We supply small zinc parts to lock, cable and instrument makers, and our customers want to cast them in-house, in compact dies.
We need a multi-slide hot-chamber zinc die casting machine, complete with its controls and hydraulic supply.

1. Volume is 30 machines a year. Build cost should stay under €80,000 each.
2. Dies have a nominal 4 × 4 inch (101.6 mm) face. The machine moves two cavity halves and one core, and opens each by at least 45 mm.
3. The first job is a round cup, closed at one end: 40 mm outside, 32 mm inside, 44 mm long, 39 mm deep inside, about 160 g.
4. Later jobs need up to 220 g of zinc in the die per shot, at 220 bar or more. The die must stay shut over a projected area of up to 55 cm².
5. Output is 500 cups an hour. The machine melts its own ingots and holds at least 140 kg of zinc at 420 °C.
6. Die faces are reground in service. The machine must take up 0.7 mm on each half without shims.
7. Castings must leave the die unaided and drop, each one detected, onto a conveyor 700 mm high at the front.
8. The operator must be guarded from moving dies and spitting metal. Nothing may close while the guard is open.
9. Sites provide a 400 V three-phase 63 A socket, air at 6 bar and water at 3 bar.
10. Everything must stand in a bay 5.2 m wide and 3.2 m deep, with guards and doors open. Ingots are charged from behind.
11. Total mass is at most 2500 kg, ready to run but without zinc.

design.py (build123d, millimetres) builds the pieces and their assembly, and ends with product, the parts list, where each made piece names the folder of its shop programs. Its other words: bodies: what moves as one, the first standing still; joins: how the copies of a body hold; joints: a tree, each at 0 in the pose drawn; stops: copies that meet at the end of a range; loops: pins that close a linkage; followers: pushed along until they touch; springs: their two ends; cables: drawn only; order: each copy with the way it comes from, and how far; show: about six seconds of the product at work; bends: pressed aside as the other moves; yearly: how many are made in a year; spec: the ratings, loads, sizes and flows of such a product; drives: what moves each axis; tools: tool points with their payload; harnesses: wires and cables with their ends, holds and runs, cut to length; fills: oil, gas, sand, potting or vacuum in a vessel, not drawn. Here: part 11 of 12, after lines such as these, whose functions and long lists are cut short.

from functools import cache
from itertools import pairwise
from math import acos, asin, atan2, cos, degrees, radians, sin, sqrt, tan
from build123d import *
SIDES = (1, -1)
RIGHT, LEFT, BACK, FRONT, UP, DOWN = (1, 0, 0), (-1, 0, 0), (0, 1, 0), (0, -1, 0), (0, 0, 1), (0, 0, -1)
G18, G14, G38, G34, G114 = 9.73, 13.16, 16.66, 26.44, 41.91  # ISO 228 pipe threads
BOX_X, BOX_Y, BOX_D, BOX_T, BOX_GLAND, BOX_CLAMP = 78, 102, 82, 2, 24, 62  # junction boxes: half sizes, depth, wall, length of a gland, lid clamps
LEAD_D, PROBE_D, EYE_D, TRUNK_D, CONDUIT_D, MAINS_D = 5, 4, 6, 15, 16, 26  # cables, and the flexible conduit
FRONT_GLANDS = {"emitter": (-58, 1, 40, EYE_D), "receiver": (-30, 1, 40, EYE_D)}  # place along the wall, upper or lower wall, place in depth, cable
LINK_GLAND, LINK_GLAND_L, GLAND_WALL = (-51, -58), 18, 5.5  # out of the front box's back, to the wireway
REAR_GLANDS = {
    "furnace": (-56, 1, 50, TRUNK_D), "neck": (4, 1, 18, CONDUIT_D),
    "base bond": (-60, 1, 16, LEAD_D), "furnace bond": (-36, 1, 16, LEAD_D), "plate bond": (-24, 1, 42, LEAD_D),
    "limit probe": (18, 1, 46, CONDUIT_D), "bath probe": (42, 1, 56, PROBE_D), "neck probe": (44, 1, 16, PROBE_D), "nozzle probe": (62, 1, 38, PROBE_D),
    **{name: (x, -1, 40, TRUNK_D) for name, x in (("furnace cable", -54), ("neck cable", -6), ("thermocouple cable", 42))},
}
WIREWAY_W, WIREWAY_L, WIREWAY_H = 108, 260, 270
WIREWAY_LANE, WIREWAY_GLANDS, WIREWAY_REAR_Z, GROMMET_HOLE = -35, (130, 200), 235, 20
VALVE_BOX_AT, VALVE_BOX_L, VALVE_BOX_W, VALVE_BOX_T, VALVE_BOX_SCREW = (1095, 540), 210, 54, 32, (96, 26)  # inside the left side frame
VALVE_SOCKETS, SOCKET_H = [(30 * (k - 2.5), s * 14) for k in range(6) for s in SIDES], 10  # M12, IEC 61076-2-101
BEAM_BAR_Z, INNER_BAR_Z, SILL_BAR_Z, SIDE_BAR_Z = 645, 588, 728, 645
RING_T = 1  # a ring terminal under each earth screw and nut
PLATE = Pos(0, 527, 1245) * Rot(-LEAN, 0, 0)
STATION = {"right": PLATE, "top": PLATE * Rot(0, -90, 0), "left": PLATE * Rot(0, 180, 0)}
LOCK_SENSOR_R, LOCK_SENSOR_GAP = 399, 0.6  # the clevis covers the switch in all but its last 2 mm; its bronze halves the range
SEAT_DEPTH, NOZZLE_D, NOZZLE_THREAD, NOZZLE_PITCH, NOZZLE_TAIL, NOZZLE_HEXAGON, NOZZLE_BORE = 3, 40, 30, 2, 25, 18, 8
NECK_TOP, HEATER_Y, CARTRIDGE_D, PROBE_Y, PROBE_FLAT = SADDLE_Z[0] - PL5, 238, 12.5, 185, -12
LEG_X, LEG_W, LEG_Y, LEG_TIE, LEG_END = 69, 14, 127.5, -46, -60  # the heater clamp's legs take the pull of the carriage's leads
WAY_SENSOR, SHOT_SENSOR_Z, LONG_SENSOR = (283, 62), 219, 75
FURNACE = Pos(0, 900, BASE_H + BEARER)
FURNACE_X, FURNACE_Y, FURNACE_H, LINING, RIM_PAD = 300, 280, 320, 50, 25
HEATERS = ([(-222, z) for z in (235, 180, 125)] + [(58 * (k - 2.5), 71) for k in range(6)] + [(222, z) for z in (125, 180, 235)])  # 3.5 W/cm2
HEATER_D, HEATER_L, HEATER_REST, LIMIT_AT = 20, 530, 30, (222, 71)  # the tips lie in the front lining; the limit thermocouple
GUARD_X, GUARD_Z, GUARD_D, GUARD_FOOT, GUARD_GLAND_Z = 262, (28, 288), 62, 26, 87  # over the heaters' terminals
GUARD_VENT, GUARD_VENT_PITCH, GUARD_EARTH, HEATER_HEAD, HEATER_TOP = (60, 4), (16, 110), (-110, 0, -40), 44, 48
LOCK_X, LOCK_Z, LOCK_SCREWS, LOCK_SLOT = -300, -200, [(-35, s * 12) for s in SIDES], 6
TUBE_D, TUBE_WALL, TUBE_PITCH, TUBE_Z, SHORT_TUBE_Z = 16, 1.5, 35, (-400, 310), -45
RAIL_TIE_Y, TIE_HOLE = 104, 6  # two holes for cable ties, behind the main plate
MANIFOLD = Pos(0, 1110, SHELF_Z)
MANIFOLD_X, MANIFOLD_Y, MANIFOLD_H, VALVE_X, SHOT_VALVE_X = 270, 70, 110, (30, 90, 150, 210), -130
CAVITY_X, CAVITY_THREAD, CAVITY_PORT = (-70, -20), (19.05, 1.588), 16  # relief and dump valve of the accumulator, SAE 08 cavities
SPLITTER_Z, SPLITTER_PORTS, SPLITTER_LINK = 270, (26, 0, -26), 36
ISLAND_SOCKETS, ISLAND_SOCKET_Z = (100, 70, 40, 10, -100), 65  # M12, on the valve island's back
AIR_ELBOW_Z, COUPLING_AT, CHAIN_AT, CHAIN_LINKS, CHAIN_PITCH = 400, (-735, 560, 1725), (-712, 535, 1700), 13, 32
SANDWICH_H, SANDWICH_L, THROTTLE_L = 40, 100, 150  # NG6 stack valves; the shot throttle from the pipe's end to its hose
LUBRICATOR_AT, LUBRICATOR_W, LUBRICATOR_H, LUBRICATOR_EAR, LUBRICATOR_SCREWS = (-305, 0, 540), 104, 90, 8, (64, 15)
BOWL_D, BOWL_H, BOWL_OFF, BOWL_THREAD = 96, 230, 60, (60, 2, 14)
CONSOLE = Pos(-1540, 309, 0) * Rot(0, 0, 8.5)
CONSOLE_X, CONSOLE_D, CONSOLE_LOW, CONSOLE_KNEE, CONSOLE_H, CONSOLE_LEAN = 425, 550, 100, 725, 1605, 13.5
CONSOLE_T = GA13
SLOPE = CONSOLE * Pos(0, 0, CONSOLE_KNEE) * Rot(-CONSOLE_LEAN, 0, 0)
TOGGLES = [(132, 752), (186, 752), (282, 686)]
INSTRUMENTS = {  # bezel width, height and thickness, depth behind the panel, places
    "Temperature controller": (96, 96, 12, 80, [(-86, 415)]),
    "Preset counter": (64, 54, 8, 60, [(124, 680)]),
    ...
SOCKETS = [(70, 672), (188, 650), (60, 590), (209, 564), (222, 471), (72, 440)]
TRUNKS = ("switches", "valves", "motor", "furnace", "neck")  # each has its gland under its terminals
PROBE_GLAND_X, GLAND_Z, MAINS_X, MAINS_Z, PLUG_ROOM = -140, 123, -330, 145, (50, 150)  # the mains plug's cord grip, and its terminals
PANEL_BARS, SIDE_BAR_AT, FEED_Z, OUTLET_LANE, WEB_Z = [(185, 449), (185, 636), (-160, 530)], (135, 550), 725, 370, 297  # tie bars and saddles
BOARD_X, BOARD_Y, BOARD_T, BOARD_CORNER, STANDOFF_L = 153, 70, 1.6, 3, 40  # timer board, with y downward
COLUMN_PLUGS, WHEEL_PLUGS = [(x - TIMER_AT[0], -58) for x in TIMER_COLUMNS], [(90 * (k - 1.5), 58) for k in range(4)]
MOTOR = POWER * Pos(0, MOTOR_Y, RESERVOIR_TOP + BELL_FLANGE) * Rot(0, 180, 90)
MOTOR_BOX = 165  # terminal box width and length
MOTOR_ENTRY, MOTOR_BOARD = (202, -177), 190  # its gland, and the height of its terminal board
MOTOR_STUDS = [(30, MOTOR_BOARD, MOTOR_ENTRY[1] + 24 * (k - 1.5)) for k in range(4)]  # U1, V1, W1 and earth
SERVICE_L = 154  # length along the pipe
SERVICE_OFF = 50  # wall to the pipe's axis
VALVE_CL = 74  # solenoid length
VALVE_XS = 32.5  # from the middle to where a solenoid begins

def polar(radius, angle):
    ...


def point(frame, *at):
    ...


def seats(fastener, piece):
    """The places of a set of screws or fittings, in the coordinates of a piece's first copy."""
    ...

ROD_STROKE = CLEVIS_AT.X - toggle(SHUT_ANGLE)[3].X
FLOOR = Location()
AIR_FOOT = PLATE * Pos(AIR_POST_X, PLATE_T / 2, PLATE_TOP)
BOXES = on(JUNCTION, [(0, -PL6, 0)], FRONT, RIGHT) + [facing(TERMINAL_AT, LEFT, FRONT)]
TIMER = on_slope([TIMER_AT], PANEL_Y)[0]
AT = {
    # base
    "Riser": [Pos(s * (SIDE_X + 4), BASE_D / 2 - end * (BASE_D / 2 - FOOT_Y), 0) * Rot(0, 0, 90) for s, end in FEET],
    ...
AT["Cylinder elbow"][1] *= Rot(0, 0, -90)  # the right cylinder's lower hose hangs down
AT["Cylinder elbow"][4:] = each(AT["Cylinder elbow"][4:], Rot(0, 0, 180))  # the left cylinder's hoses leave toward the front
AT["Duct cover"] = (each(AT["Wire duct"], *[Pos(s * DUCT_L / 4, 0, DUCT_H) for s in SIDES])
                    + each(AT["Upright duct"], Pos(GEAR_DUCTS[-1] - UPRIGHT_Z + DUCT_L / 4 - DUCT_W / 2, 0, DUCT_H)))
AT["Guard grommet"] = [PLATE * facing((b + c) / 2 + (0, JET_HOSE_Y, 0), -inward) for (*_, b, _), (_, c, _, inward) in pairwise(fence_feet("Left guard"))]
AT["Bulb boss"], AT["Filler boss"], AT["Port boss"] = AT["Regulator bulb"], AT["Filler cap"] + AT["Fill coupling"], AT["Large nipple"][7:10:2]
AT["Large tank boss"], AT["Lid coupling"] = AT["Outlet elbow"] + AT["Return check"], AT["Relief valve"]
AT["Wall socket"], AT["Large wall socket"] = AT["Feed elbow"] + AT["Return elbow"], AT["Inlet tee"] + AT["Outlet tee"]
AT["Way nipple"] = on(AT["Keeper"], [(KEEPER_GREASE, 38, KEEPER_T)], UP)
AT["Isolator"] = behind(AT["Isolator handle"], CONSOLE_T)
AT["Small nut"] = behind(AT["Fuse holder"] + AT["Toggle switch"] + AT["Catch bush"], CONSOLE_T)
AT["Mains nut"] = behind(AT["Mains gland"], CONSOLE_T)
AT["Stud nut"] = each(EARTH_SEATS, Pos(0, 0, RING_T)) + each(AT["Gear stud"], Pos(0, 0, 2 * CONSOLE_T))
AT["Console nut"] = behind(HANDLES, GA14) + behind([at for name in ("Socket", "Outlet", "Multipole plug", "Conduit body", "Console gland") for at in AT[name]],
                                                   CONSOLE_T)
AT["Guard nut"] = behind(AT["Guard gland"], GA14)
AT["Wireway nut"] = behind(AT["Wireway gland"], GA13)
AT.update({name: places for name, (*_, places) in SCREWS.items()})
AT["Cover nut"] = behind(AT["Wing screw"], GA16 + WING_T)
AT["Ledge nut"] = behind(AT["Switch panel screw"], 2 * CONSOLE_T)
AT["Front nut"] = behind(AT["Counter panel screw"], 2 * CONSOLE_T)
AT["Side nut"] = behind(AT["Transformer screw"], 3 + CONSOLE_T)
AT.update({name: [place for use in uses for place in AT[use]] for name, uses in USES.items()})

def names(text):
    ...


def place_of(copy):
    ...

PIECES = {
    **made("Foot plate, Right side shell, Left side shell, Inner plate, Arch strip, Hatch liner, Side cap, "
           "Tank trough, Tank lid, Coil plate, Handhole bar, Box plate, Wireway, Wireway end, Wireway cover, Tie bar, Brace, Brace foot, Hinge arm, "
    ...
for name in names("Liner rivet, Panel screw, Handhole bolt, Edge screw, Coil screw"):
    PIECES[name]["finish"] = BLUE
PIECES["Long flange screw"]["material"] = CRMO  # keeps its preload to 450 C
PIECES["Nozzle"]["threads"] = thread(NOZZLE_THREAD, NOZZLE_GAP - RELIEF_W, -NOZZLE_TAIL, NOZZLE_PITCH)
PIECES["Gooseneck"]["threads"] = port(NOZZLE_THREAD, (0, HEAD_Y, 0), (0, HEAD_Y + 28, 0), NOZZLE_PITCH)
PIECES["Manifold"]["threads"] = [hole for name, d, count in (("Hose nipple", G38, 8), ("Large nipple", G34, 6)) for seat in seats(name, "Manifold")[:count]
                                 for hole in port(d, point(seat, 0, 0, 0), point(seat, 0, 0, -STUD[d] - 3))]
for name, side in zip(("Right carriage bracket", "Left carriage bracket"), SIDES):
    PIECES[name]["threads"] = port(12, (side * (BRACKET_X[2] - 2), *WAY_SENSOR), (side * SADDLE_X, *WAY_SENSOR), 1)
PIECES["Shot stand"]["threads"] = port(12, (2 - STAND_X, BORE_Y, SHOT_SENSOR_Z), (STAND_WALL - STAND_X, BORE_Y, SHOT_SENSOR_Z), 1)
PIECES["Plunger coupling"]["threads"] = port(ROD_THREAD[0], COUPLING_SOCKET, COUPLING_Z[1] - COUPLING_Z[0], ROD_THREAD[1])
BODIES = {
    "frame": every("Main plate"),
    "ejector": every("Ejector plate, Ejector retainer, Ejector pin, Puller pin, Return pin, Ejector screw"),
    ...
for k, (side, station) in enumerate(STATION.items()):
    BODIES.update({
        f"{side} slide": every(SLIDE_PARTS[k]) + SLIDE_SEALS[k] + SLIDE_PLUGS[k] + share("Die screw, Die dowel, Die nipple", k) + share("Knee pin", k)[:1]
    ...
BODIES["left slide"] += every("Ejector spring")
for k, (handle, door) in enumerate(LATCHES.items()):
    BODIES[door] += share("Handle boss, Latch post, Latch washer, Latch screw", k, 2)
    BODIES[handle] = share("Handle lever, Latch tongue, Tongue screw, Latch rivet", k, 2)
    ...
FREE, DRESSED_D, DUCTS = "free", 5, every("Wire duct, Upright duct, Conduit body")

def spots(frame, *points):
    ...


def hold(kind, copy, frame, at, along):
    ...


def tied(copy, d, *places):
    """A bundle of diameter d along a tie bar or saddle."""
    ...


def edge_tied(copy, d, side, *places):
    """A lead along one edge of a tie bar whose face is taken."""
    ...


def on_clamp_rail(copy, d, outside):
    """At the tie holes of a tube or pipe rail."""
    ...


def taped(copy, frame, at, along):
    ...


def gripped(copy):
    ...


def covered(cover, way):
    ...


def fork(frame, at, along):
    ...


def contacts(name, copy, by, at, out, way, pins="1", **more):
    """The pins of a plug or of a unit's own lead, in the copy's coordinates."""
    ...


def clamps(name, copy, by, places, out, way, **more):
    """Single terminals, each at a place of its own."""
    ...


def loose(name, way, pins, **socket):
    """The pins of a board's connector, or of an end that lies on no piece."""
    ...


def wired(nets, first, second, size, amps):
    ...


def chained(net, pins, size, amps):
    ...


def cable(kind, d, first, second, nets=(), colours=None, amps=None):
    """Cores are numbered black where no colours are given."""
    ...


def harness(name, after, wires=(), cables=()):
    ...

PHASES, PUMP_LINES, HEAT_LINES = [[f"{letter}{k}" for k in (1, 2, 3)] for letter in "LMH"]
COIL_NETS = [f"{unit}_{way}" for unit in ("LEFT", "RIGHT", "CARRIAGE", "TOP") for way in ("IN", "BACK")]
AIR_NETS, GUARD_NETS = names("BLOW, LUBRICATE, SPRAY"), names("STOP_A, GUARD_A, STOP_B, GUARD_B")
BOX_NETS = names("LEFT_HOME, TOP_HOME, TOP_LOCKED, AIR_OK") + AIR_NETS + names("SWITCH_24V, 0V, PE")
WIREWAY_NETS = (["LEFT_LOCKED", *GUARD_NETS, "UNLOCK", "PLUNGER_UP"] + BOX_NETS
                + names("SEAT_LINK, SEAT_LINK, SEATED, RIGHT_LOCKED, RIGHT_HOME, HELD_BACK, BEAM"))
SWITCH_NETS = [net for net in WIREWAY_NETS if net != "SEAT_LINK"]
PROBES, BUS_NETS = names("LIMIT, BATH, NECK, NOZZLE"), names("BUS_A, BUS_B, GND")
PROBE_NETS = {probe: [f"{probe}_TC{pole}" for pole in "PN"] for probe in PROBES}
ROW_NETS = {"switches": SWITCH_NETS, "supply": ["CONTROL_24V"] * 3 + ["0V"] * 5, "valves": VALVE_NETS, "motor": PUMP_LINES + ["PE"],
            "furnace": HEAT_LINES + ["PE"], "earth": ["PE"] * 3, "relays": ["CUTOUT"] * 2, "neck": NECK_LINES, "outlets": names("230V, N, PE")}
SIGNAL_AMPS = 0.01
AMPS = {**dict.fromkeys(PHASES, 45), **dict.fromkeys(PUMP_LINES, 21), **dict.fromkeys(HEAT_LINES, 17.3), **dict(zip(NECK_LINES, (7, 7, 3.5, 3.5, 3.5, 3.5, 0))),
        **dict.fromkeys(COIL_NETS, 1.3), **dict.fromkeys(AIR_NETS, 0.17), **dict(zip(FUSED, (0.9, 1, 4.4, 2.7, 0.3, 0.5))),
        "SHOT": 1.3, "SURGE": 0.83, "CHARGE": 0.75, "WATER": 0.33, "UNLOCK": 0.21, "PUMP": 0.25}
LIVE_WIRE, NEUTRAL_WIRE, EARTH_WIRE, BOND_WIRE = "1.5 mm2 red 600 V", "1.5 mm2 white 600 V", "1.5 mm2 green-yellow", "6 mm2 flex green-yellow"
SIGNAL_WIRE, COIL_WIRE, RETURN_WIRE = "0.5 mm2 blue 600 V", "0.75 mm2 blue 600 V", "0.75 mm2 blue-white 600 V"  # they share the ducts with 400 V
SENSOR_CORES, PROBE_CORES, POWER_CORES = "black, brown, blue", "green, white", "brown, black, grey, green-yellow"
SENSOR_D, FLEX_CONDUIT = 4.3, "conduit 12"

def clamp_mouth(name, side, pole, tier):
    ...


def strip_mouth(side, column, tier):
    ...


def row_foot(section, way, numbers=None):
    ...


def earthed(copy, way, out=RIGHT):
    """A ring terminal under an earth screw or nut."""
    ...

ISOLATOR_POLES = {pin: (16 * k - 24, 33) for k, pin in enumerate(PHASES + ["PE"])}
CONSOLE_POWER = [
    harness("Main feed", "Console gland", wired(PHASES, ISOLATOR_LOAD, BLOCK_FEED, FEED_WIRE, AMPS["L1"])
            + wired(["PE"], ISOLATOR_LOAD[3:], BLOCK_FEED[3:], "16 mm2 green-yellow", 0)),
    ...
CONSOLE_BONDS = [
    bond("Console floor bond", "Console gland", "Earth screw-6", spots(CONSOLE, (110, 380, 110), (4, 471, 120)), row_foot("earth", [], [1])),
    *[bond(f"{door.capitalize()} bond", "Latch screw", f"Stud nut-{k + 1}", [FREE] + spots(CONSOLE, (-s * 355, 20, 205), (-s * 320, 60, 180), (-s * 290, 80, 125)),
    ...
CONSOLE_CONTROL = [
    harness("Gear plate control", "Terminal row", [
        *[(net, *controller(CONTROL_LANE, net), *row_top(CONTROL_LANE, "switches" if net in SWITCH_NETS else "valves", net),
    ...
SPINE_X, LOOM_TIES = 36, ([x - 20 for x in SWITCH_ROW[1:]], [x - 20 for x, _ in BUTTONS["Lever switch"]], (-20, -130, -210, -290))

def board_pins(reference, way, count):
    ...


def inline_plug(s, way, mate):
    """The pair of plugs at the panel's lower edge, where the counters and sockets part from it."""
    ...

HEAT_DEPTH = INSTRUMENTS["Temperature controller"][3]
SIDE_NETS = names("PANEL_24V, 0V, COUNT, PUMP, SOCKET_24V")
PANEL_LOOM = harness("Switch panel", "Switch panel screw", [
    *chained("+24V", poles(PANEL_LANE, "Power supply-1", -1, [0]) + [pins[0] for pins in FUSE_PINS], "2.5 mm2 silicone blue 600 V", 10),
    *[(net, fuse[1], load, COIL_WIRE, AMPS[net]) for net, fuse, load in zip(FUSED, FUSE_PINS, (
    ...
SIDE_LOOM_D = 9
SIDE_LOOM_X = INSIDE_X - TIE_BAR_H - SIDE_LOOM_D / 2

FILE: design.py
def down_side(z):
    """Down the right wall's tie bar to the multipole plug."""
    stops = {high - 15: spots(CONSOLE, (SIDE_LOOM_X, SIDE_BAR_AT[0], high - 15)) for _, high in SOCKETS}
    stops |= {SIDE_BAR_AT[1] + at: tied("Right wall bar-1", SIDE_LOOM_D, at) for at in (140, 60, -40, -140)}
    return [stop for at in sorted(stops, reverse=True) if at < z - 10 for stop in stops[at]] + spots(CONSOLE, (SIDE_LOOM_X, SIDE_BAR_AT[0], 260),
                                                                                                     (370, 100, 175), (370, 62, 175)) + MULTIPOLE[:1]


def counter_way(k):
    forks = spots(SLOPE, *[(COUNTER_LANE, 95, z) for z in (180, 100, 75)])
    return forks[k:] + spots(SLOPE, (COUNTER_LANE, 95, 45)) + spots(CONSOLE, (SIDE_LOOM_X, SIDE_BAR_AT[0], 745)) + down_side(CONSOLE_H)


def counter_pins(k, copy, count):
    (x, _, z), depth = point(SLOPE.inverse() * place_of(copy), 0, 0, 0), INSTRUMENTS[copy.rpartition("-")[0]][3]
    return clamps(copy.lower(), copy, "ferrule", {n + 1: (8 * n - 4 * (count - 1), 0, -depth) for n in range(count)}, DOWN,
                  spots(SLOPE, (x, 95, z), (COUNTER_LANE, 95, z)) + counter_way(k))


def socket_pins(k):
    y, z = SOCKETS[k]
    return clamps(f"socket {k + 1}", f"Socket-{k + 1}", "solder", {n + 1: (*polar(5, 120 * n), -14) for n in range(3)}, DOWN,
                  spots(CONSOLE, (SIDE_LOOM_X - 22, y, z), (SIDE_LOOM_X - 10, SIDE_BAR_AT[0], z + 6)) + down_side(z))


COUNTER_LANE = 165
MULTIPOLE = clamps("multipole plug", "Multipole plug-1", "ferrule", {n + 1: (*polar(7, 40 * n), -14) for n in range(9)}, DOWN, [])
SIDE_SOCKET = dict(zip(SIDE_NETS, inline_plug(-1, spots(SLOPE, (SPINE_X, 70, WEB_Z)) + tied("Front saddle-1", 7) + spots(SLOPE, (COUNTER_LANE, 14, WEB_Z),
                                              (COUNTER_LANE, 95, 240)) + counter_way(0), "Switch panel")))
TOTALS, HOURS = [counter_pins(k, f"Shot counter-{k + 1}", 3) for k in range(2)], counter_pins(2, "Hour meter-1", 2)
SOCKET_PINS = [socket_pins(k) for k in range(len(SOCKETS))]
SIDE_LOOM = harness("Counters and sockets", "Hour meter", [
    *chained("PANEL_24V", [SIDE_SOCKET["PANEL_24V"], *[pins[0] for pins in TOTALS]], SIGNAL_WIRE, 0.05),
    *chained("0V", [SIDE_SOCKET["0V"], *[pins[1] for pins in (*TOTALS, HOURS, *SOCKET_PINS)], MULTIPOLE[7]], RETURN_WIRE, 0.6),
    *chained("COUNT", [SIDE_SOCKET["COUNT"], *[pins[2] for pins in TOTALS], MULTIPOLE[8]], SIGNAL_WIRE, 0.05),
    *wired(["PUMP"], [SIDE_SOCKET["PUMP"]], HOURS, COIL_WIRE, SIGNAL_AMPS),
    *chained("SOCKET_24V", [SIDE_SOCKET["SOCKET_24V"], *[pins[0] for pins in SOCKET_PINS], MULTIPOLE[6]], SIGNAL_WIRE, AMPS["SOCKET_24V"]),
    *wired([f"AUX_{k + 1}" for k in range(len(SOCKETS))], [pins[2] for pins in SOCKET_PINS], MULTIPOLE, SIGNAL_WIRE, SIGNAL_AMPS)])

# Timer: a crimp housing on each header; the wires are soldered to the switches before the board goes on
DATA_NETS, TIMER_WIRE, UNDER_BOARD, BEHIND_BOARD = [f"D{k}" for k in range(8)], "AWG28 grey", -28, -85


def wheel_pins(copy, count, way, along):
    return clamps(copy.lower(), copy, "solder", {n + 1: tuple(Vector(along) * 2.54 * (n - (count - 1) / 2) + (0, 0, -INSTRUMENTS["Thumbwheel"][3]))
                                                 for n in range(count)}, DOWN, way)


def timer_column(k):
    x, header = COLUMN_PLUGS[k][0], board_pins(f"J{k + 4}", [], 20)
    digit_y, toggle_y, *wheel_y = [point(TIMER.inverse() * place_of(copy), 0, 0, 0)[1] for copy in
                                   names(f"Timer display-1, Toggle switch-{len(TOGGLES) + 1}, Thumbwheel-1, Thumbwheel-2")]
    over = BOARD_Y + 8
    lane = spots(TIMER, (x, wheel_y[0] + 18, UNDER_BOARD), (x, toggle_y + 12, UNDER_BOARD), (x, over, UNDER_BOARD), (x, over, BEHIND_BOARD + 20),
                 (x, over, BEHIND_BOARD), (x, -COLUMN_PLUGS[k][1], BEHIND_BOARD)) + header[:1]
    wheels = [wheel_pins(f"Thumbwheel-{2 * k + n + 1}", 9, spots(TIMER, (x, y, UNDER_BOARD)) + lane, BACK) for n, y in enumerate(wheel_y)]
    switch = clamps("toggle", f"Toggle switch-{len(TOGGLES) + k + 1}", "solder", {1: (-2.5, 0, -22), 2: (2.5, 0, -22)}, DOWN,
                    spots(TIMER, (x, toggle_y, UNDER_BOARD)) + lane[1:])
    digit = contacts("digit", f"Timer display-{k + 1}", "JST PH 7", (0, 4, -INSTRUMENTS["Timer display"][3]), DOWN,
                     spots(TIMER, (x, digit_y + 4, -42)) + lane[3:], range(1, 8), row=RIGHT)
    return harness(f"Timer column {k + 1}", "Board standoff", [
        *[wire for net, *pins in zip(DATA_NETS, header, *wheels) for wire in chained(net, pins, TIMER_WIRE, SIGNAL_AMPS)],
        *wired([f"PAIR{2 * k}", f"PAIR{2 * k + 1}", f"TOGGLE{k}", "TOGGLES", *[f"BCD{n}" for n in range(4)], f"LATCH{k}"], header[8:],
               [wheels[0][8], wheels[1][8], *switch, *digit], TIMER_WIRE, SIGNAL_AMPS),
        ("+5V", header[18], digit[5], "AWG28 red", 0.05), ("GND", header[19], digit[6], "AWG28 black", 0.05)])


def wide_wheel(k):
    (x, y), header, copy = WHEEL_PLUGS[k], board_pins(f"J{k + 11}", [], 11), f"Wide thumbwheel-{k + 1}"
    way = spots(place_of(copy), (0, 0, BEHIND_BOARD - CONSOLE_T)) + spots(TIMER, (x, -y, BEHIND_BOARD)) + header[:1]
    return harness(f"Wide thumbwheel {k + 1}", "Board screw",
                   wired(DATA_NETS + [f"WIDE{3 * k + n}" for n in range(3)], header, wheel_pins(copy, 11, way, RIGHT), TIMER_WIRE, SIGNAL_AMPS))


def spare_lead(k, kind, side, turns, u, v, lead_in):
    """A lead for a second die's switch: plugged in, coiled, and taped over or under the lowest plug, with its far end capped."""
    (y, z), way = SOCKETS[-1], spots(CONSOLE, *lead_in)
    for x in (CONSOLE_X + 33 - (SPARE_D + 0.5) * n for n in range(turns)):
        reach = side * (15 + SPARE_D / 2) / sqrt(2)
        way += taped(f"Socket-{len(SOCKETS)}", CONSOLE, (x, y - reach, z + reach), (0, 1, 1))
        way += spots(CONSOLE, *[(x + 18 * (1 - b), SPARE_AT[0] + u * a, SPARE_AT[1] + v * b) for a, b in (polar(1, 60 - 60 * n) for n in range(5))])
    tip = loose("capped end", [], "123", by="open", at=point(CONSOLE, CONSOLE_X + 60, SPARE_AT[0] - u, SPARE_AT[1]), out=DOWN)
    plug = contacts("plug", f"Socket-{k}", "mould", (0, -5, 44), (0, -1, 1), way[:-1] + tip[:1], "123")
    return harness(f"Spare lead {k}", "Hour meter",
                   cables=[cable(kind, SPARE_D, plug, tip, ["SOCKET_24V", "0V", f"AUX_{k}"], "brown, blue, black", {"SOCKET_24V": 0.1})])


SPARE_D, SPARE_AT = 8, (112, 335)
CONSOLE_LEADS = [
    *[timer_column(k) for k in range(len(COLUMN_PLUGS))],
    *[wide_wheel(k) for k in range(len(WHEEL_PLUGS))],
    spare_lead(1, "3x0.75 yellow cable", 1, 1, 84, 142, [(480, 80, 610), (480, 140, 480), (480, 196, 335), (480, 112, 215), (468, 28, 335)]),
    spare_lead(5, "3x0.75 grey cable", -1, 4, 66, 122, [(480, 215, 410), (480, 185, 300), (475, 112, 213), (468, 46, 335)]),
]


# Cables on the floor
def box_pins(name, copy, side, places, way):
    """Clamps of a box's strip, by column and tier."""
    return clamps(name, copy, "ferrule", {f"{column + 1}{'abc'[tier]}": strip_mouth(side, column, tier) for column, tier in places}, (0, side, 0), way)


def box_entry(copy, name, places):
    """The way in by a gland of a box, and the clamps behind it."""
    x, side, z, _ = (FRONT_GLANDS if copy == "Junction box-1" else REAR_GLANDS)[name]
    pins = box_pins(f"{name} clamps", copy, side, places, [])
    return hold("by", copy, place_of(copy), (x, side * (BOX_Y + BOX_GLAND / 2), z), BACK) + pins[:1], pins


def rear_box(name, places):
    return box_entry("Terminal box-1", name, places)


def wireway_pins(name, side, places, way):
    """Clamps in the wireway by pole and tier: signals in front, then 24 V, then 0 V."""
    return clamps(name, "Wireway terminals-1", "ferrule",
                  {f"{pole + 1}{'abc'[tier]}": clamp_mouth("Wireway terminals", side, pole, tier) for pole, tier in places}, (0, side, 0), way)


def trunk(name, kind, section, way, pins, colours=None, amps=None):
    """From a section of the terminal row out by the gland under it."""
    out = gripped(f"Console gland-{TRUNKS.index(section) + 1}")
    return harness(name, "Mains plug", cables=[cable(kind, TRUNK_D, row_foot(section, out + way), pins, ROW_NETS[section], colours, amps)])


FURNACE_CLAMPS, NECK_CLAMPS = [(0, 0), (0, 1), (0, 2), (1, 0)], [(3, 0), (3, 1), (4, 0), (4, 2), (5, 0), (5, 2), (6, 0)]
PROBE_CLAMPS = {probe: [(7 + k, 0), (7 + k, 1)] for k, probe in enumerate(PROBES)}
FURNACE_IN, NECK_IN = rear_box("furnace cable", FURNACE_CLAMPS), rear_box("neck cable", NECK_CLAMPS)
PROBES_IN = rear_box("thermocouple cable", [place for places in PROBE_CLAMPS.values() for place in places])

MAINS_PINS = clamps("mains plug", "Mains plug-1", "screw", {pin: (*polar(18, 90 * k), PLUG_ROOM[1]) for k, pin in enumerate(ISOLATOR_POLES)}, DOWN, [])
MOTOR_PINS = clamps("motor", "Motor housing-1", "ring M6", dict(zip(("U1", "V1", "W1", "PE"), MOTOR_STUDS)), LEFT, [], row=BACK)
VALVE_PLUG = contacts("valve box", "Valve box-1", "M23 19", (VALVE_BOX_L / 2 + SOCKET_H, 0, VALVE_BOX_T / 2), RIGHT, [],
                      (6, 17, 18, 1, 2, 3, 4, 5, 7, 8, 9, 10, 11, 13, 14, 12))
SWITCH_PINS = wireway_pins("wireway", -1, [(WIREWAY_NETS.index(net), 0) for net in SWITCH_NETS], [])
FLOOR_CABLES = [
    harness("Mains cord", "Mains plug", cables=[cable(
        "4x16 H07RN-F rubber cable", MAINS_D,
        clamps("main switch", "Isolator-1", "ferrule", {pin: (x, 40, z) for pin, (x, z) in ISOLATOR_POLES.items()}, BACK,
               tied("Left wall bar-1", MAINS_D, 130, -130) + spots(CONSOLE, (-380, 380, 380), (MAINS_X - 10, 420, MAINS_Z + 40)) + gripped("Mains gland-1") + [FREE]
               + spots(FLOOR, (-2000, 1080, 14), (-2200, 1240, 14), (-2420, 1180, 14), (-2470, 1020, 14), (-2330, 900, 14), (-2180, 990, 14), (-2230, 1150, 20),
                       (-2420, 1200, 42), (-2570, 1050, 14), (-2540, 850, 30))
               + hold("by", "Mains plug-1", AT["Mains plug"][0], (0, 0, PLUG_ROOM[0] / 2), UP) + MAINS_PINS[:1]),
        MAINS_PINS, list(ISOLATOR_POLES), POWER_CORES)]),
    trunk("Motor cable", "4x6 oil-resistant cable 600 V", "motor",
          [FREE] + spots(FLOOR, (-1640, 1080, 50), (-1820, 1240, 8), (-2200, 1270, 8), (-2480, 1200, 200), (-2660, 1240, 680), (-2800, 1460, 830))
          + hold("by", "Motor housing-1", MOTOR, (-MOTOR_BOX / 2 - 10, *MOTOR_ENTRY), LEFT) + MOTOR_PINS[:1], MOTOR_PINS, POWER_CORES),
    trunk("Furnace cable", "4x6 oil-resistant cable 600 V", "furnace",
          [FREE] + spots(FLOOR, (-1420, 1070, 15), (-1200, 1105, 8), (-900, 1110, 24), (-620, 1144, 8), (-445, 1144, 160)) + FURNACE_IN[0],
          FURNACE_IN[1], POWER_CORES),
    trunk("Neck cable", "7x1.5 rubber cable", "neck",
          [FREE] + spots(FLOOR, (-1480, 1110, 15), (-1250, 1150, 8), (-620, 1096, 8), (-445, 1096, 160)) + NECK_IN[0], NECK_IN[1]),
    trunk("Valve cable", "18x1 oil-resistant cable", "valves",
          [FREE] + spots(FLOOR, (-1660, 1160, 15), (-1400, 1290, 8), (-650, 1400, 8), (-400, 1420, 150), (-310, 1400, 440)) + VALVE_PLUG[:1], VALVE_PLUG,
          amps={"0V": 2.8}),
    trunk("Switch cable", "25x0.75 grey oil-resistant cable", "switches",
          [FREE] + spots(FLOOR, (-1800, 1020, 30), (-1600, 1010, 8), (-1000, 1000, 8), (-680, 600, 8), (-610, 240, 8), (-520, 160, 50), (-462, 146, 140))
          + gripped("Wireway gland-3") + SWITCH_PINS[:1], SWITCH_PINS, amps={"0V": 1}),
    harness("Thermocouple cable", "Mains plug", cables=[cable(
        "4x2x1 screened type K extension cable, green", TRUNK_D,
        clamps("temperature controller", "Temperature controller-1", "ferrule", {k + 8: (8 * k - 28, -30, -HEAT_DEPTH) for k in range(8)}, DOWN,
               [FREE] + spots(CONSOLE, (-130, 300, 1030), (-300, 250, 980)) + tied("Left wall bar-2", TRUNK_D, 130, -130)
               + spots(CONSOLE, (-392, 130, 250), (-340, 185, 135)) + tied("Floor saddle-1", TRUNK_D) + spots(CONSOLE, (PROBE_GLAND_X - 5, 290, GLAND_Z))
               + gripped("Console gland-6") + [FREE] + spots(FLOOR, (-1600, 1150, 15), (-1350, 1215, 8), (-950, 1120, 24), (-620, 1048, 8), (-445, 1048, 160))
               + PROBES_IN[0]),
        PROBES_IN[1], [net for nets in PROBE_NETS.values() for net in nets], ", ".join([PROBE_CORES] * 4))]),
]


# Hot end: mica and glass-fibre insulated nickel wire; the carriage's leads are tied to the heater clamp's legs and take its 12 mm in a long bow
def heater_pins(k):
    (x, z), y = HEATERS[k], FURNACE_Y + HEATER_TOP + 2
    s = (x > LINK_LANE[0]) - (x < -LINK_LANE[0])
    lane = [(LINK_LANE[0], high) for high in (160,)] + [LINK_LANE] + [(at - 22, LINK_LANE[1]) for at, _ in HEATERS[8:3:-1]]
    if s < 0 or k == 3:
        way = [(-LINK_LANE[0], z), (-LINK_LANE[0], 160), (-LINK_LANE[0], LINK_LANE[1])] if z > 160 else [(x + 45 * -s, LINK_LANE[1] - 1)]
    else:
        way = [(LINK_LANE[0], z), *lane] if z > 160 else [(x - 45 * s, LINK_LANE[1] - 1), *[at for at in lane[2:] if at[0] < x]]
    return clamps(f"heater {k + 1}", f"Furnace heater-{k + 1}", "ring M4",
                  {n + 1: (0, u, top) if s else (u, 0, top) for n, (top, u) in enumerate((HEATER_TOP + RING_T * over, u) for over in (0, 1) for u in (-10, 10))},
                  (-s, 0, 0) if s else FRONT, spots(FURNACE, *[(u, y, v) for u, v in way]) + LINK_ROOT, row=UP)


def probe_lead(probe, copy, at, out, way):
    kind = "flex lead" if copy in BODIES["carriage"] else "lead"
    entry, pins = rear_box(f"{probe.lower()} probe", PROBE_CLAMPS[probe])
    source = contacts(f"{probe.lower()} probe", copy, "lead", at, out, way + spots(Pos(entry[0]["at"]), (0, 0, 80)) + entry, "12")
    return cable(f"2x0.5 screened type K {kind}, glass-insulated, 400 C", PROBE_D, source, pins, PROBE_NETS[probe], PROBE_CORES)


def machine_bond(k, name, way):
    entry, pins = rear_box(f"{name} bond", [(2, 2 - k)])
    return harness(f"{name.capitalize()} bond", "Guard screw", wired(["PE"], earthed(f"Earth screw-{k + 1}", way + entry), pins, BOND_WIRE, 0))


LINK_LANE, LINK_WIRE, HOT_WIRE, SLEEVE = (165, 125), "6 mm2 glass-fibre white 600 V", "1 mm2 glass-fibre", "white sleeve"
LINK_ROOT = fork(FURNACE, (-125, FURNACE_Y + HEATER_TOP + 2, LINK_LANE[1]), RIGHT)
HEATER_PINS = [heater_pins(k) for k in range(len(HEATERS))]
FURNACE_OUT = rear_box("furnace", FURNACE_CLAMPS)
JACKET_END = loose("jacket end", [SLEEVE] + spots(FURNACE, (-200, 311, LIMIT_AT[1]), (-165, 328, LINK_LANE[1])) + LINK_ROOT, "1234", by="strip",
                   at=point(FURNACE, -235, FURNACE_Y + GUARD_D / 2, LIMIT_AT[1]), along=RIGHT)
FURNACE_FEED = box_pins("furnace clamps", "Terminal box-1", 1, FURNACE_CLAMPS, FURNACE_OUT[0][:1] + [FREE] + spots(FLOOR, (-440, 1190, 800))
                        + gripped("Guard gland-1") + JACKET_END[:1] + JACKET_END[0]["way"])
NECK_OUT = rear_box("neck", [(3, 0), (3, 1), (4, 0), (5, 0), (4, 1), (5, 1), (4, 2), (5, 2), (6, 0)])
NECK_WAY = (hold("tie", "Heater clamp-1", PLATE, (-LEG_X - (LEG_W + CONDUIT_D) / 2, LEG_Y, LEG_TIE), UP)
            + covered("grey " + FLEX_CONDUIT, [FREE] + spots(PLATE, (-145, 126, -100), (-250, 128, -65), (-335, 170, -62))
                      + tied("Brace bar-1", CONDUIT_D, 140, 0, -140) + [FREE] + spots(FLOOR, (-420, 1075, 760)) + NECK_OUT[0][:1])
            + [SLEEVE] + NECK_OUT[0][1:])
NECK_LEADS = [
    *contacts("cut-out", "Neck cutout-1", "lead", (0, 0, 38), UP,
              [SLEEVE] + spots(PLATE, (-88, PROBE_Y, 0), (-86, 160, 20), (-82, LEG_Y, 20)) + NECK_WAY, "12", row=RIGHT, pitch=3),
    *[pin for k, s in enumerate(SIDES) for pin in contacts(
        f"neck heater {k + 1}", f"Neck heater-{k + 1}", "lead", (0, 0, 8), UP,
        covered(SLEEVE, spots(PLATE, (s * 20, HEATER_Y, 64), (-45, HEATER_Y, 64), (-86, HEATER_Y, 64), (-86, HEATER_Y, 28), (-84, LEG_Y, 28))) + NECK_WAY,
        "12", row=BACK, pitch=3)],
    *contacts("nozzle heater", "Nozzle heater-1", "lead", (-4, NOZZLE_D / 2 + 9, 5), DOWN,
              [SLEEVE] + spots(PLATE, (-4, 100, 30), (-42, 102, 32), (-55, 115, 24), (-82, 116, 24)) + NECK_WAY, "123", row=BACK, pitch=3)]
NECK_PROBE_WAY = (hold("tie", "Heater clamp-1", PLATE, (LEG_X + LEG_W / 2 + PROBE_D, LEG_Y, LEG_TIE), UP)
                  + spots(PLATE, (20, 112, -112), (-200, 102, -125), (-295, 125, -110)) + tied("Brace bar-2", 2 * PROBE_D, 130, 0, -130)
                  + spots(FLOOR, (-309, 915, 877), (-309, 915, 812), (-350, 945, 806)) + fork(FLOOR, (-400, 990, 765), (-1, 0.9, -0.8)))
HOT_END = [
    harness("Furnace heaters", "Furnace screw", [
        *[wire for k, net in enumerate(HEAT_LINES)
          for studs in [[HEATER_PINS[n][n // 4 != k::2] for n in range(len(HEATERS)) if n // 4 in (k, (k - 1) % 3)]]
          for wire in [(net, JACKET_END[k], studs[0][0], "6 mm2 silicone black 600 V", AMPS[net])]
          + [(net, a[1], b[0], LINK_WIRE, 15) for a, b in pairwise(studs)]],
        ("PE", JACKET_END[3], *earthed("Stud nut-5", spots(FURNACE, (-65, 335, 198), (-65, 330, LINK_LANE[1] + 4)) + LINK_ROOT), "6 mm2 silicone green-yellow", 0),
    ], [cable("4x6 red silicone cable 600 V", TRUNK_D, FURNACE_FEED, JACKET_END, ROW_NETS["furnace"], POWER_CORES)]),
    harness("Neck and nozzle heaters", "@nozzle", [
        (net, lead, clamp, f"{HOT_WIRE} {colour}", amps) for lead, clamp, (net, colour, amps) in zip(NECK_LEADS, NECK_OUT[1], (
            ("CUTOUT", "red", 7), ("230V", "red", 7), *[("NECK", "red", 1.75), ("N", "white", 1.75)] * 2, ("NOZZLE", "red", 3.5), ("N", "white", 3.5),
            ("PE", "green-yellow", 0)))]),
    harness("Neck and nozzle thermocouples", "@nozzle", cables=[
        probe_lead("NECK", "Neck thermocouple-1", (0, 0, 30), UP, spots(PLATE, (88, 160, -3)) + NECK_PROBE_WAY),
        probe_lead("NOZZLE", "Nozzle heater-1", (4, NOZZLE_D / 2 + 9, 8), (2, 0, -1),
                   spots(PLATE, (45, 100, 28), (72, 112, 12), (81, 123, -15)) + NECK_PROBE_WAY)]),
    harness("Limit thermocouple", "Furnace screw", cables=[
        probe_lead("LIMIT", "Limit thermocouple-1", (6, 0, GUARD_D / 2), RIGHT, gripped("Guard gland-2") + covered(
            "grey " + FLEX_CONDUIT, spots(FLOOR, (370, 1211, 856), (370, 1188, 735)) + tied("Bearer bar-1", CONDUIT_D, 140, 0, -140)
            + spots(FLOOR, (-490, 1188, 735), (-480, 1072, 760))))]),
    harness("Bath thermocouple", "Bath thermocouple", cables=[
        probe_lead("BATH", "Bath thermocouple-1", (0, 0, 48), UP, [FREE] + spots(FLOOR, (170, 1072, 1265), (290, 1112, 1215)) + tied("Furnace saddle-1", PROBE_D)
                   + [FREE] + spots(FLOOR, (335, 1135, 900), (365, 1165, 800), (320, 1180, 750), (230, 1178, 745))
                   + edge_tied("Bearer bar-1", PROBE_D, -1, 120, -20, -120) + [FREE] + spots(FLOOR, (-340, 1179, 743), (-395, 1130, 743)))]),
    machine_bond(0, "base", spots(FLOOR, (-410, 1200, 675), (-421, 1150, 675))),
    machine_bond(1, "furnace", spots(FLOOR, (-400, 1166, 794), (-421, 1126, 740))),
    machine_bond(2, "plate", spots(FLOOR, (-345, 578, 798), (-375, 700, 700)) + tied("Cap saddle-1", LEAD_D) + spots(FLOOR, (-375, 1000, 696), (-443, 1120, 680))),
]


# Valves: moulded cordsets from the valve box, each with a suppressor in its plug
def valve_socket(k):
    x, y = VALVE_SOCKETS[k]
    return contacts(f"socket {k + 1}", "Valve box-1", "M12 4", (x, y, VALVE_BOX_T + SOCKET_H), UP,
                    spots(AT["Valve box"][0], (x, y, VALVE_BOX_T + SOCKET_H + 62)) + VALVE_TIES[-1:], "43", keyed="numbered sleeves")


def cordset(net, socket, copy, at, out, way):
    name = f"{copy.lower()} {net.lower()}"
    return cable("2x0.75 PUR cordset", LEAD_D, contacts(name, copy, "mould", at, out, way, "12"), socket, [net, "0V"], "brown, blue",
                 dict.fromkeys((net, "0V"), AMPS[net]))


def valve_lane(x):
    """Between the coils' plugs, then up to the tie bar under the deck beam."""
    return spots(MANIFOLD, *[(at - 25, 0, COIL_LANE) for at in VALVE_X[::-1] if at <= x and at > VALVE_X[0]], (VALVE_X[0], 0, COIL_LANE)) + VALVE_RISE


COIL_LANE, PLUG_X = MANIFOLD_H + SANDWICH_H + 70, VALVE_XS + 0.36 * VALVE_CL - 15
VALVE_TIES = tied("Beam bar-2", 20, 115, 20)
VALVE_RISE = spots(MANIFOLD, (VALVE_X[0], 0, COIL_LANE + 50), (VALVE_X[0], 0, 328)) + VALVE_TIES
FAR_VALVES = fork(MANIFOLD, (VALVE_X[-1] + 30, 0, COIL_LANE), RIGHT) + valve_lane(MANIFOLD_X)
VALVE_LEADS = harness("Valves", "Valve box screw", cables=[
    *[cordset(net, valve_socket(k), f"Valve body-{k // 2 + 1}", (s * PLUG_X, 0, 70), (-s, 0, 0),
              spots(MANIFOLD, (VALVE_X[k // 2], s, COIL_LANE)) + (valve_lane(VALVE_X[k // 2]) if k > 1 else VALVE_RISE))
      for k, (net, s) in enumerate(zip(COIL_NETS, SIDES * 4))],
    cordset("SHOT", valve_socket(8), "Shot valve-1", (85, 0, 170), RIGHT, spots(MANIFOLD, (20, 0, 280), (20, 0, 328)) + VALVE_TIES),
    cordset("SURGE", valve_socket(9), "Return valve-1", (-63, -12, 107), UP,
            spots(FLOOR, (159, 310, 640), (150, 440, 660), (287, 550, INNER_BAR_Z)) + tied("Inner bar-1", LEAD_D, -140, 0, 140)
            + spots(FLOOR, (287, 1000, INNER_BAR_Z), (287, 1110, 460)) + FAR_VALVES),
    cordset("CHARGE", valve_socket(10), "Dump valve-1", (48, 0, 29), RIGHT, spots(MANIFOLD, (CAVITY_X[1], 99, 328), (25, 60, 328), (25, 0, 328)) + VALVE_TIES),
    cordset("WATER", valve_socket(11), "Water solenoid-1", (0, -25, 30), FRONT,
            [FREE] + spots(FLOOR, (435, 560, 285), (435, 840, 280)) + tied("Hatch saddle-1", LEAD_D)
            + spots(FLOOR, (285, 900, 286), (285, 1110, 460)) + FAR_VALVES),
])


# Switches: each lead ends on a three-tier terminal in the wireway
def switch_lead(net, source, inside, kind="3x0.34 PUR cable", supply="SWITCH_24V"):
    """The way of the source ends at a gland of the wireway; inside gives the points from the terminal's place to there."""
    pole = WIREWAY_NETS.index(net)
    places = [(pole, 0), (pole, 1) if supply == "SWITCH_24V" else (pole - 1, 0), (pole, 2)]
    pins = wireway_pins(f"{net.lower()} terminal", 1, places, inside(clamp_mouth("Wireway terminals", 1, pole, 0)[0]) + source[0]["way"][-1:])
    return cable(kind, SENSOR_D, source, pins, [net, supply, "0V"], SENSOR_CORES, {supply: 0.03, "0V": 0.02})


def from_above(_):
    return []


def from_side(z):
    return lambda x: spots(AT["Wireway terminals"][0], (x, z - WIREWAY_H / 2, -WIREWAY_LANE))


def from_below(x):
    """Up in front of the terminals, and over into their upper side."""
    return spots(AT["Wireway terminals"][0], (x, 85, 21), (x, 85, 80), (x, -40, 80)) + spots(AT["Wireway gland"][3], (0, 0, -45))


def own_lead(copy, length, way):
    return contacts(copy.lower(), copy, "lead", (0, 0, length), UP, way, "413")


def home_plug(k, way, **more):
    return contacts(f"home switch {k + 1}", f"Slide sensor-{k + 4}", "M12 4", (0, 0, 55), UP, way, "413", **more)


RIGHT_WAY = on_clamp_rail("Tube rail-2", CONDUIT_D, True) + covered(
    FLEX_CONDUIT, spots(PLATE, (478, 100, -480)) + tied("Side saddle-2", CONDUIT_D) + spots(FLOOR, (421, 602, 530), (270, 606, 530), (270, 632, 645))
    + tied("Beam bar-1", CONDUIT_D, 140, 0, -140) + spots(FLOOR, (-290, 632, 645), (-294, 520, 560)) + tied("Inner saddle-1", CONDUIT_D)
    + spots(FLOOR, (-294, 520, 150), (-440, 330, 140), (-440, 216, 140)) + gripped("Wireway gland-4"))
RIGHT_TOP = on_clamp_rail("Tube rail-1", 2 * SENSOR_D, True) + RIGHT_WAY
SHOT_WAY = on_clamp_rail("Pipe rail-1", CONDUIT_D, False) + covered(
    FLEX_CONDUIT, on_clamp_rail("Pipe rail-2", CONDUIT_D, False) + spots(PLATE, (-449, 106, -600))
    + tied("Side saddle-1", CONDUIT_D) + spots(FLOOR, (-421, 400, 600), (-440, 370, 485)) + gripped("Wireway gland-5"))
INTERLOCK_NETS = GUARD_NETS + ["UNLOCK", "0V"]
HOT_LEAD = "3x0.34 red silicone flex cable"
SWITCH_LEADS = [
    harness("Right switches", "Tube clamp screw", cables=[
        switch_lead("RIGHT_LOCKED", own_lead("Slide sensor-1", 55, spots(PLATE, (LOCK_SENSOR_R, -156, 75)) + fork(PLATE, (440, -156, 80), RIGHT)
                                             + [FREE, "blue conduit 8"] + spots(PLATE, (495, -150, 40), (505, -135, -60), (500, -40, -125), (505, 80, -150))
                                             + RIGHT_WAY), from_below),
        switch_lead("RIGHT_HOME", home_plug(0, [FREE] + spots(PLATE, (670, 10, -10), (560, 50, -50), (500, 100, -150)) + RIGHT_WAY, exit=FRONT), from_below),
        switch_lead("HELD_BACK", contacts("pressure switch", "Pressure switch plug-1", "M12 4", (17, 0, 12), RIGHT,
                                          spots(PLATE, (485, 270, 355), (485, 270, 280), (474, 100, 260)) + RIGHT_TOP, "413",
                                          on="Pressure switch-1", drawn="Pressure switch plug-1"), from_below),
        switch_lead("SEAT_LINK", own_lead("Shot sensor-1", LONG_SENSOR + 5, spots(PLATE, (240, *WAY_SENSOR), (370, 110, 200), (474, 100, 200)) + RIGHT_TOP),
                    from_below, HOT_LEAD)]),
    harness("Shot switches and interlock", "Interlock screw", cables=[  # the right carriage switch feeds the left one
        switch_lead("SEATED", own_lead("Shot sensor-2", LONG_SENSOR + 5, spots(PLATE, (-240, *WAY_SENSOR), (-370, 110, 200), (-449, 106, 200)) + SHOT_WAY),
                    from_side(WIREWAY_REAR_Z), HOT_LEAD, "SEAT_LINK"),
        switch_lead("PLUNGER_UP", own_lead("Shot sensor-3", LONG_SENSOR + 5,
                                           [FREE] + spots(PLATE, (-230, 350, 225), (-350, 170, 255), (-425, 112, 230)) + SHOT_WAY),
                    from_side(WIREWAY_REAR_Z), HOT_LEAD),
        cable("6x0.25 grey PUR cable", LEAD_D,
              contacts("interlock", "Interlock-1", "lead", (0, 96, 0), BACK,
                       [FREE] + spots(PLATE, (LOCK_X, -28, LOCK_Z - 25), (LOCK_X - 15, -28, -155), (-463, -28, -155), (-468, 60, -150), (-449, RAIL_TIE_Y, -205))
                       + SHOT_WAY[2:], "123456"),
              wireway_pins("interlock terminals", 1, [(WIREWAY_NETS.index(net), 0) for net in INTERLOCK_NETS[:5]] + [(WIREWAY_NETS.index("UNLOCK"), 2)],
                           from_side(WIREWAY_REAR_Z)(-50) + SHOT_WAY[-1:]), INTERLOCK_NETS, amps={"0V": AMPS["UNLOCK"]})]),
    harness("Left lock switch", "Interlock screw", cables=[
        switch_lead("LEFT_LOCKED", own_lead("Slide sensor-3", 55, spots(PLATE, (-LOCK_SENSOR_R, -156, -75)) + fork(PLATE, (-440, -159, -85), RIGHT)
                                            + [FREE, FLEX_CONDUIT] + spots(PLATE, (-520, -160, -100), (-570, -180, -170))
                                            + spots(FLOOR, (-560, 290, 900), (-470, 230, 650)) + gripped("Wireway gland-2")), from_above)]),
]

# Light barrier: along the hood's underside, in a bow under its lower hinge, behind the sill, and forward to the front box
EYES_D = 2 * EYE_D
EYE_WAY = (tied("Chute saddle-1", EYES_D) + spots(PLATE, (55, -255, -292)) + tied("Rim saddle-1", EYES_D) + tied("Rim saddle-2", EYES_D)
           + [FREE, "spiral"] + spots(PLATE, (545, -140, -265), (500, -40, -285)) + tied("Rail saddle-1", EYES_D)
           + spots(PLATE, (455, 112, -320), (445, 108, -460)) + tied("Sill saddle-1", EYES_D) + tied("Sill bar-1", EYES_D, 140, 0, -140)
           + spots(FLOOR, (-400, 590, SILL_BAR_Z), (-430, 480, SIDE_BAR_Z)) + tied("Side bar-1", EYES_D, 140, 0, -140))
EMITTER_IN, RECEIVER_IN = box_entry("Junction box-1", "emitter", [(0, 1), (0, 2)]), box_entry("Junction box-1", "receiver", [(2, 0), (2, 1), (2, 2)])
BARRIER_LEADS = [
    harness("Light barrier", "Hinge pin", cables=[
        cable("3x0.5 grey robot cable", EYE_D, contacts(f"photo eye {k + 1}", f"Photo eye-{k + 1}", "lead", (0, 80, 0), BACK,
                                                        spots(PLATE, (112 * s, -560, -478), (3 * s, -450, -322)) + EYE_WAY + [FREE]
                                                        + spots(FLOOR, (-455 + 28 * k, 0, 700)) + entry, "413"[-len(pins):]),
              pins, names("BEAM, SWITCH_24V, 0V")[-len(pins):], ", ".join(names(SENSOR_CORES)[-len(pins):]), {"SWITCH_24V": 0.03, "0V": 0.03})
        for k, (s, (entry, pins)) in enumerate(zip(SIDES, (EMITTER_IN, RECEIVER_IN)))]),
    harness("Front box link", "Hinge pin", cables=[
        switch_lead("BEAM", box_pins("link clamps", "Junction box-1", -1, [(2, 0), (2, 1), (2, 2)],
                                     hold("by", "Junction box-1", BOXES[0], (*LINK_GLAND, -LINK_GLAND_L / 2), UP)),
                    from_side(seats("Wireway grommet", "Wireway")[0].position.Z))]),
]


# Top left: the valve island and the sensor box gather the leads of the air valves and of four switches into one cable
def island_socket(k, pins, by="M12 4"):
    return contacts("valve island", "Air valve island-1", by, (ISLAND_SOCKETS[k], 30 + SOCKET_H, ISLAND_SOCKET_Z), BACK, [], pins, keyed="numbered sleeves")


def box_socket(k, pins):
    return contacts("sensor box", "Sensor box-1", "M12 4", (SPLITTER_PORTS[k], 0, 26 + SOCKET_H), UP, [], pins, keyed="numbered sleeves")


def coil_lead(k, way, socket):
    coil = contacts("coil", f"Air valve coil-{k + 1}", "mould", (0, -68, 18), FRONT, way + socket[:1], "12")
    return harness(f"Air valve {k + 1}", "Quick coupling",
                   cables=[cable("2x0.75 yellow PUR cordset", 6, coil, socket, [AIR_NETS[k], "0V"], "brown, blue", {"0V": AMPS[AIR_NETS[k]]})])


def plugged_switch(name, net, kind, d, source, socket):
    return harness(name, "Quick coupling", cables=[cable(kind, d, [{**pin, "way": pin["way"] + socket[:1]} for pin in source], socket, [net, "SWITCH_24V", "0V"],
                                                         SENSOR_CORES, {"SWITCH_24V": 0.03, "0V": 0.02})])


def on_elbow(k, d, angle):
    """Along the hose end of a cylinder's elbow: beside it (0) or over it (90)."""
    y, z = polar(11 + d / 2, angle)
    return hold("tie", f"Cylinder elbow-{k}", AT["Cylinder elbow"][k - 1], (1.4 * G38, y, 1.5 * G38 + z), RIGHT)


def on_chain(side, high):
    """A tie of the coil of spare length, behind (1) or before the chain, at the coil's top (1) or bottom."""
    return taped("Hose chain-1", FLOOR, (CHAIN_AT[0], CHAIN_AT[1] + 13 * side, SPARE_TURN_Z + high * SPARE_TURN_R), RIGHT)


def spare_turn(y, start, stop):
    return spots(Pos(CHAIN_AT[0], y, SPARE_TURN_Z), *[(x, 0, z) for x, z in (polar(SPARE_TURN_R, angle) for angle in range(start, stop + 1, 45))])


SPARE_TURN_Z, SPARE_TURN_R = 1444, 105
ISLAND_NETS = names("TOP_HOME, TOP_LOCKED, AIR_OK, SPRAY, SWITCH_24V, 0V")
ISLAND_LINK = island_socket(4, "123457", "M12 8")
BOX_PINS = wireway_pins("wireway", 1, [(WIREWAY_NETS.index(net), 0) for net in BOX_NETS], [])
TOP_LEADS = [
    *[coil_lead(k, [FREE] + spots(PLATE, (-560, -165, 670), (-650, -130, 665 - 25 * k), (-770 + 35 * k, -110, 555), (-715, -100, 475 + 10 * k),
                                      (-610, -50, 400), (-590, 20, 310 - 26 * k)), box_socket(k, "43")) for k in range(2)],
    coil_lead(2, [FREE] + spots(PLATE, (-370, -150, 605), (-228, -140, 549), (-115, -140, 575))
              + spots(PLATE, (-55, -130, 640)) + on_elbow(3, 6, 0) + [FREE] + spots(PLATE, (-110, 40, 680), (-220, 165, 665)), island_socket(0, "43")),
    plugged_switch("Top home switch", "TOP_HOME", "3x0.34 yellow PUR cordset", LEAD_D,
                   home_plug(1, [FREE] + spots(PLATE, (-100, -30, 700), (-200, 150, 680), (-290, 190, 670)), exit=RIGHT), island_socket(1, "413")),
    plugged_switch("Top lock switch", "TOP_LOCKED", "3x0.34 yellow PUR cable", LEAD_D,
                   own_lead("Slide sensor-2", 55, [FREE] + spots(PLATE, (-110, -158, 450), (-200, -60, 540), (-240, 150, 600), (-320, 210, 650))),
                   island_socket(2, "413")),
    plugged_switch("Air pressure switch", "AIR_OK", "3x0.75 beige cable", 8,
                   contacts("air switch", "Air switch-1", "lead", (62, 0, 78), RIGHT,
                            [FREE] + spots(PLATE, (-550, 5, 590), (-575, -10, 510), (-518, -15, 438), (-404, -15, 430), (-330, 0, 505), (-340, 150, 570),
                                           (-385, 180, 640)), "413"), island_socket(3, "413")),
    plugged_switch("Left home switch", "LEFT_HOME", "3x0.5 grey PUR cordset", 7,
                   home_plug(2, spots(FLOOR, (-775, 470, 1265), (-790, 530, 1320)) + on_chain(1, -1) + spare_turn(550, -45, 45) + on_chain(1, 1)
                             + spare_turn(515, 135, 405) + on_chain(-1, 1) + spare_turn(505, 135, 315) + spots(PLATE, (-590, 20, 225))),
                   box_socket(2, "413")),
    harness("Island link", "Quick coupling", cables=[cable(
        "8x0.5 grey PUR cordset", 8, contacts("sensor box", "Sensor box-1", "M12 8", (SPLITTER_LINK, 16 + SOCKET_H, 13), BACK,
                                              [FREE] + spots(PLATE, (-485, 160, 370), (-510, 175, 590)) + ISLAND_LINK[:1], "123457"),
        ISLAND_LINK, ISLAND_NETS, "white, brown, green, yellow, grey, blue", {"SWITCH_24V": 0.1, "0V": 0.25})]),
    harness("Sensor box cable", "Quick coupling", cables=[cable(
        "12x1 grey oil-resistant cable", TRUNK_D,
        contacts("sensor box", "Sensor box-1", "mould", (-55, 4, 18.5), LEFT,
                 spots(PLATE, (-520, 45, 120), (-640, 0, 65)) + on_elbow(6, TRUNK_D, 90)
                 + spots(FLOOR, (-665, 290, 1230), (-580, 240, 900), (-470, 165, 660)) + gripped("Wireway gland-1") + BOX_PINS[:1], range(1, len(BOX_NETS) + 1)),
        BOX_PINS, BOX_NETS, amps={"SWITCH_24V": 0.15, "0V": 0.6})]),
]

# Air, 6 bar: from the service unit to the valve manifold; from there the pressure switch, die jet, blow-off and lubricator
def air_hose(name, kind, d, first, way, last):
    outlet = contacts("outlet", *last, [])
    return harness(name, "Guard grommet", cables=[cable(kind, d, contacts("inlet", *first, way + outlet), outlet)])


def air_port(copy, at, out):
    return copy, "fitting", at, out


def air_union(k):
    return air_port(f"Tube union-{k}", (0, 0, 3 * TUBE_D), UP)


AIR_HOSES = [
    air_hose("Air to service unit", "black PU hose 14x10", 14, air_union(7), spots(FLOOR, (455, 900, 620)),
             air_port("Service unit-1", (9 - SERVICE_L / 2, -SERVICE_OFF, 0), LEFT)),
    air_hose("Air from service unit", "grey braided hose 14x10", 14, air_port("Service unit-1", (SERVICE_L / 2 - 9, -SERVICE_OFF, 0), RIGHT),
             spots(FLOOR, (490, 1310, 500), (575, 1220, 340), (560, 1080, 400), (495, 930, 600)), air_union(8)),
    air_hose("Air to valve island", "grey PU hose 14x10", 14, air_union(15),
             spots(PLATE, (370, 470, 440), (60, 610, 400), (-190, 400, 470), (-170, 130, 600)), air_port("Air valve island-1", (130, 0, 40), RIGHT)),
    air_hose("Air to die jet", "grey PTFE hose 8x6", 8, air_port("Air valve island-1", (90, 0, 0), DOWN),
             spots(PLATE, (-315, -20, 490), (-275, -80, 300)) + spots(AT["Guard grommet"][0], (0, 0, 0))
             + spots(PLATE, (-140, -160, 165), (-90, -225, 125), (-30, -285, 85)), air_port("Air jet-1", (0, 0, 40), UP)),
    air_hose("Air to pressure switch", "black PU hose 8x6", 8, air_port("Air valve island-1", (-20, 30, 12), BACK), spots(AIR_FOOT, (10, 92, 135), (15, 100, 75)),
             air_port("Small nipple-3", (0, 0, 3 * G14), UP)),
    air_hose("Air to blow-off", "yellow PU hose 10x7", 10, air_port("Air valve island-1", (-120, 0, 0), DOWN),
             spots(PLATE, (-565, -12, 520), (-620, -5, 495), (-650, 0, 440), (-620, 5, 345), (-565, 30, 295)), air_port("Air elbow-1", (-48, 0, 72), LEFT)),
    air_hose("Air to lubricator", "black PU hose 8x6", 8, air_port("Air valve island-1", (-90, 30, 12), BACK),
             spots(PLATE, (-500, 125, 520)) + on_clamp_rail("Pipe rail-1", 8, True)
             + on_clamp_rail("Pipe rail-2", 8, True) + spots(FLOOR, (-530, 520, 720), (-560, 430, 580)),
             air_port("Lubricator-1", (LUBRICATOR_W / 2 + 14, -25, BOWL_OFF), RIGHT)),
]
HARNESSES = [*CONSOLE_POWER, *CONSOLE_BONDS, *CONSOLE_CONTROL, PANEL_LOOM, SIDE_LOOM, *CONSOLE_LEADS, *FLOOR_CABLES, *HOT_END, VALVE_LEADS, *SWITCH_LEADS,
             *BARRIER_LEADS, *TOP_LEADS, *AIR_HOSES]

SHUT = {f"{side} closing": ROD_STROKE for side in STATION}
product = {
    "name": "Multi-slide hot-chamber zinc die casting machine",
    "yearly": 30,
    "pieces": PIECES,
    "bodies": BODIES,
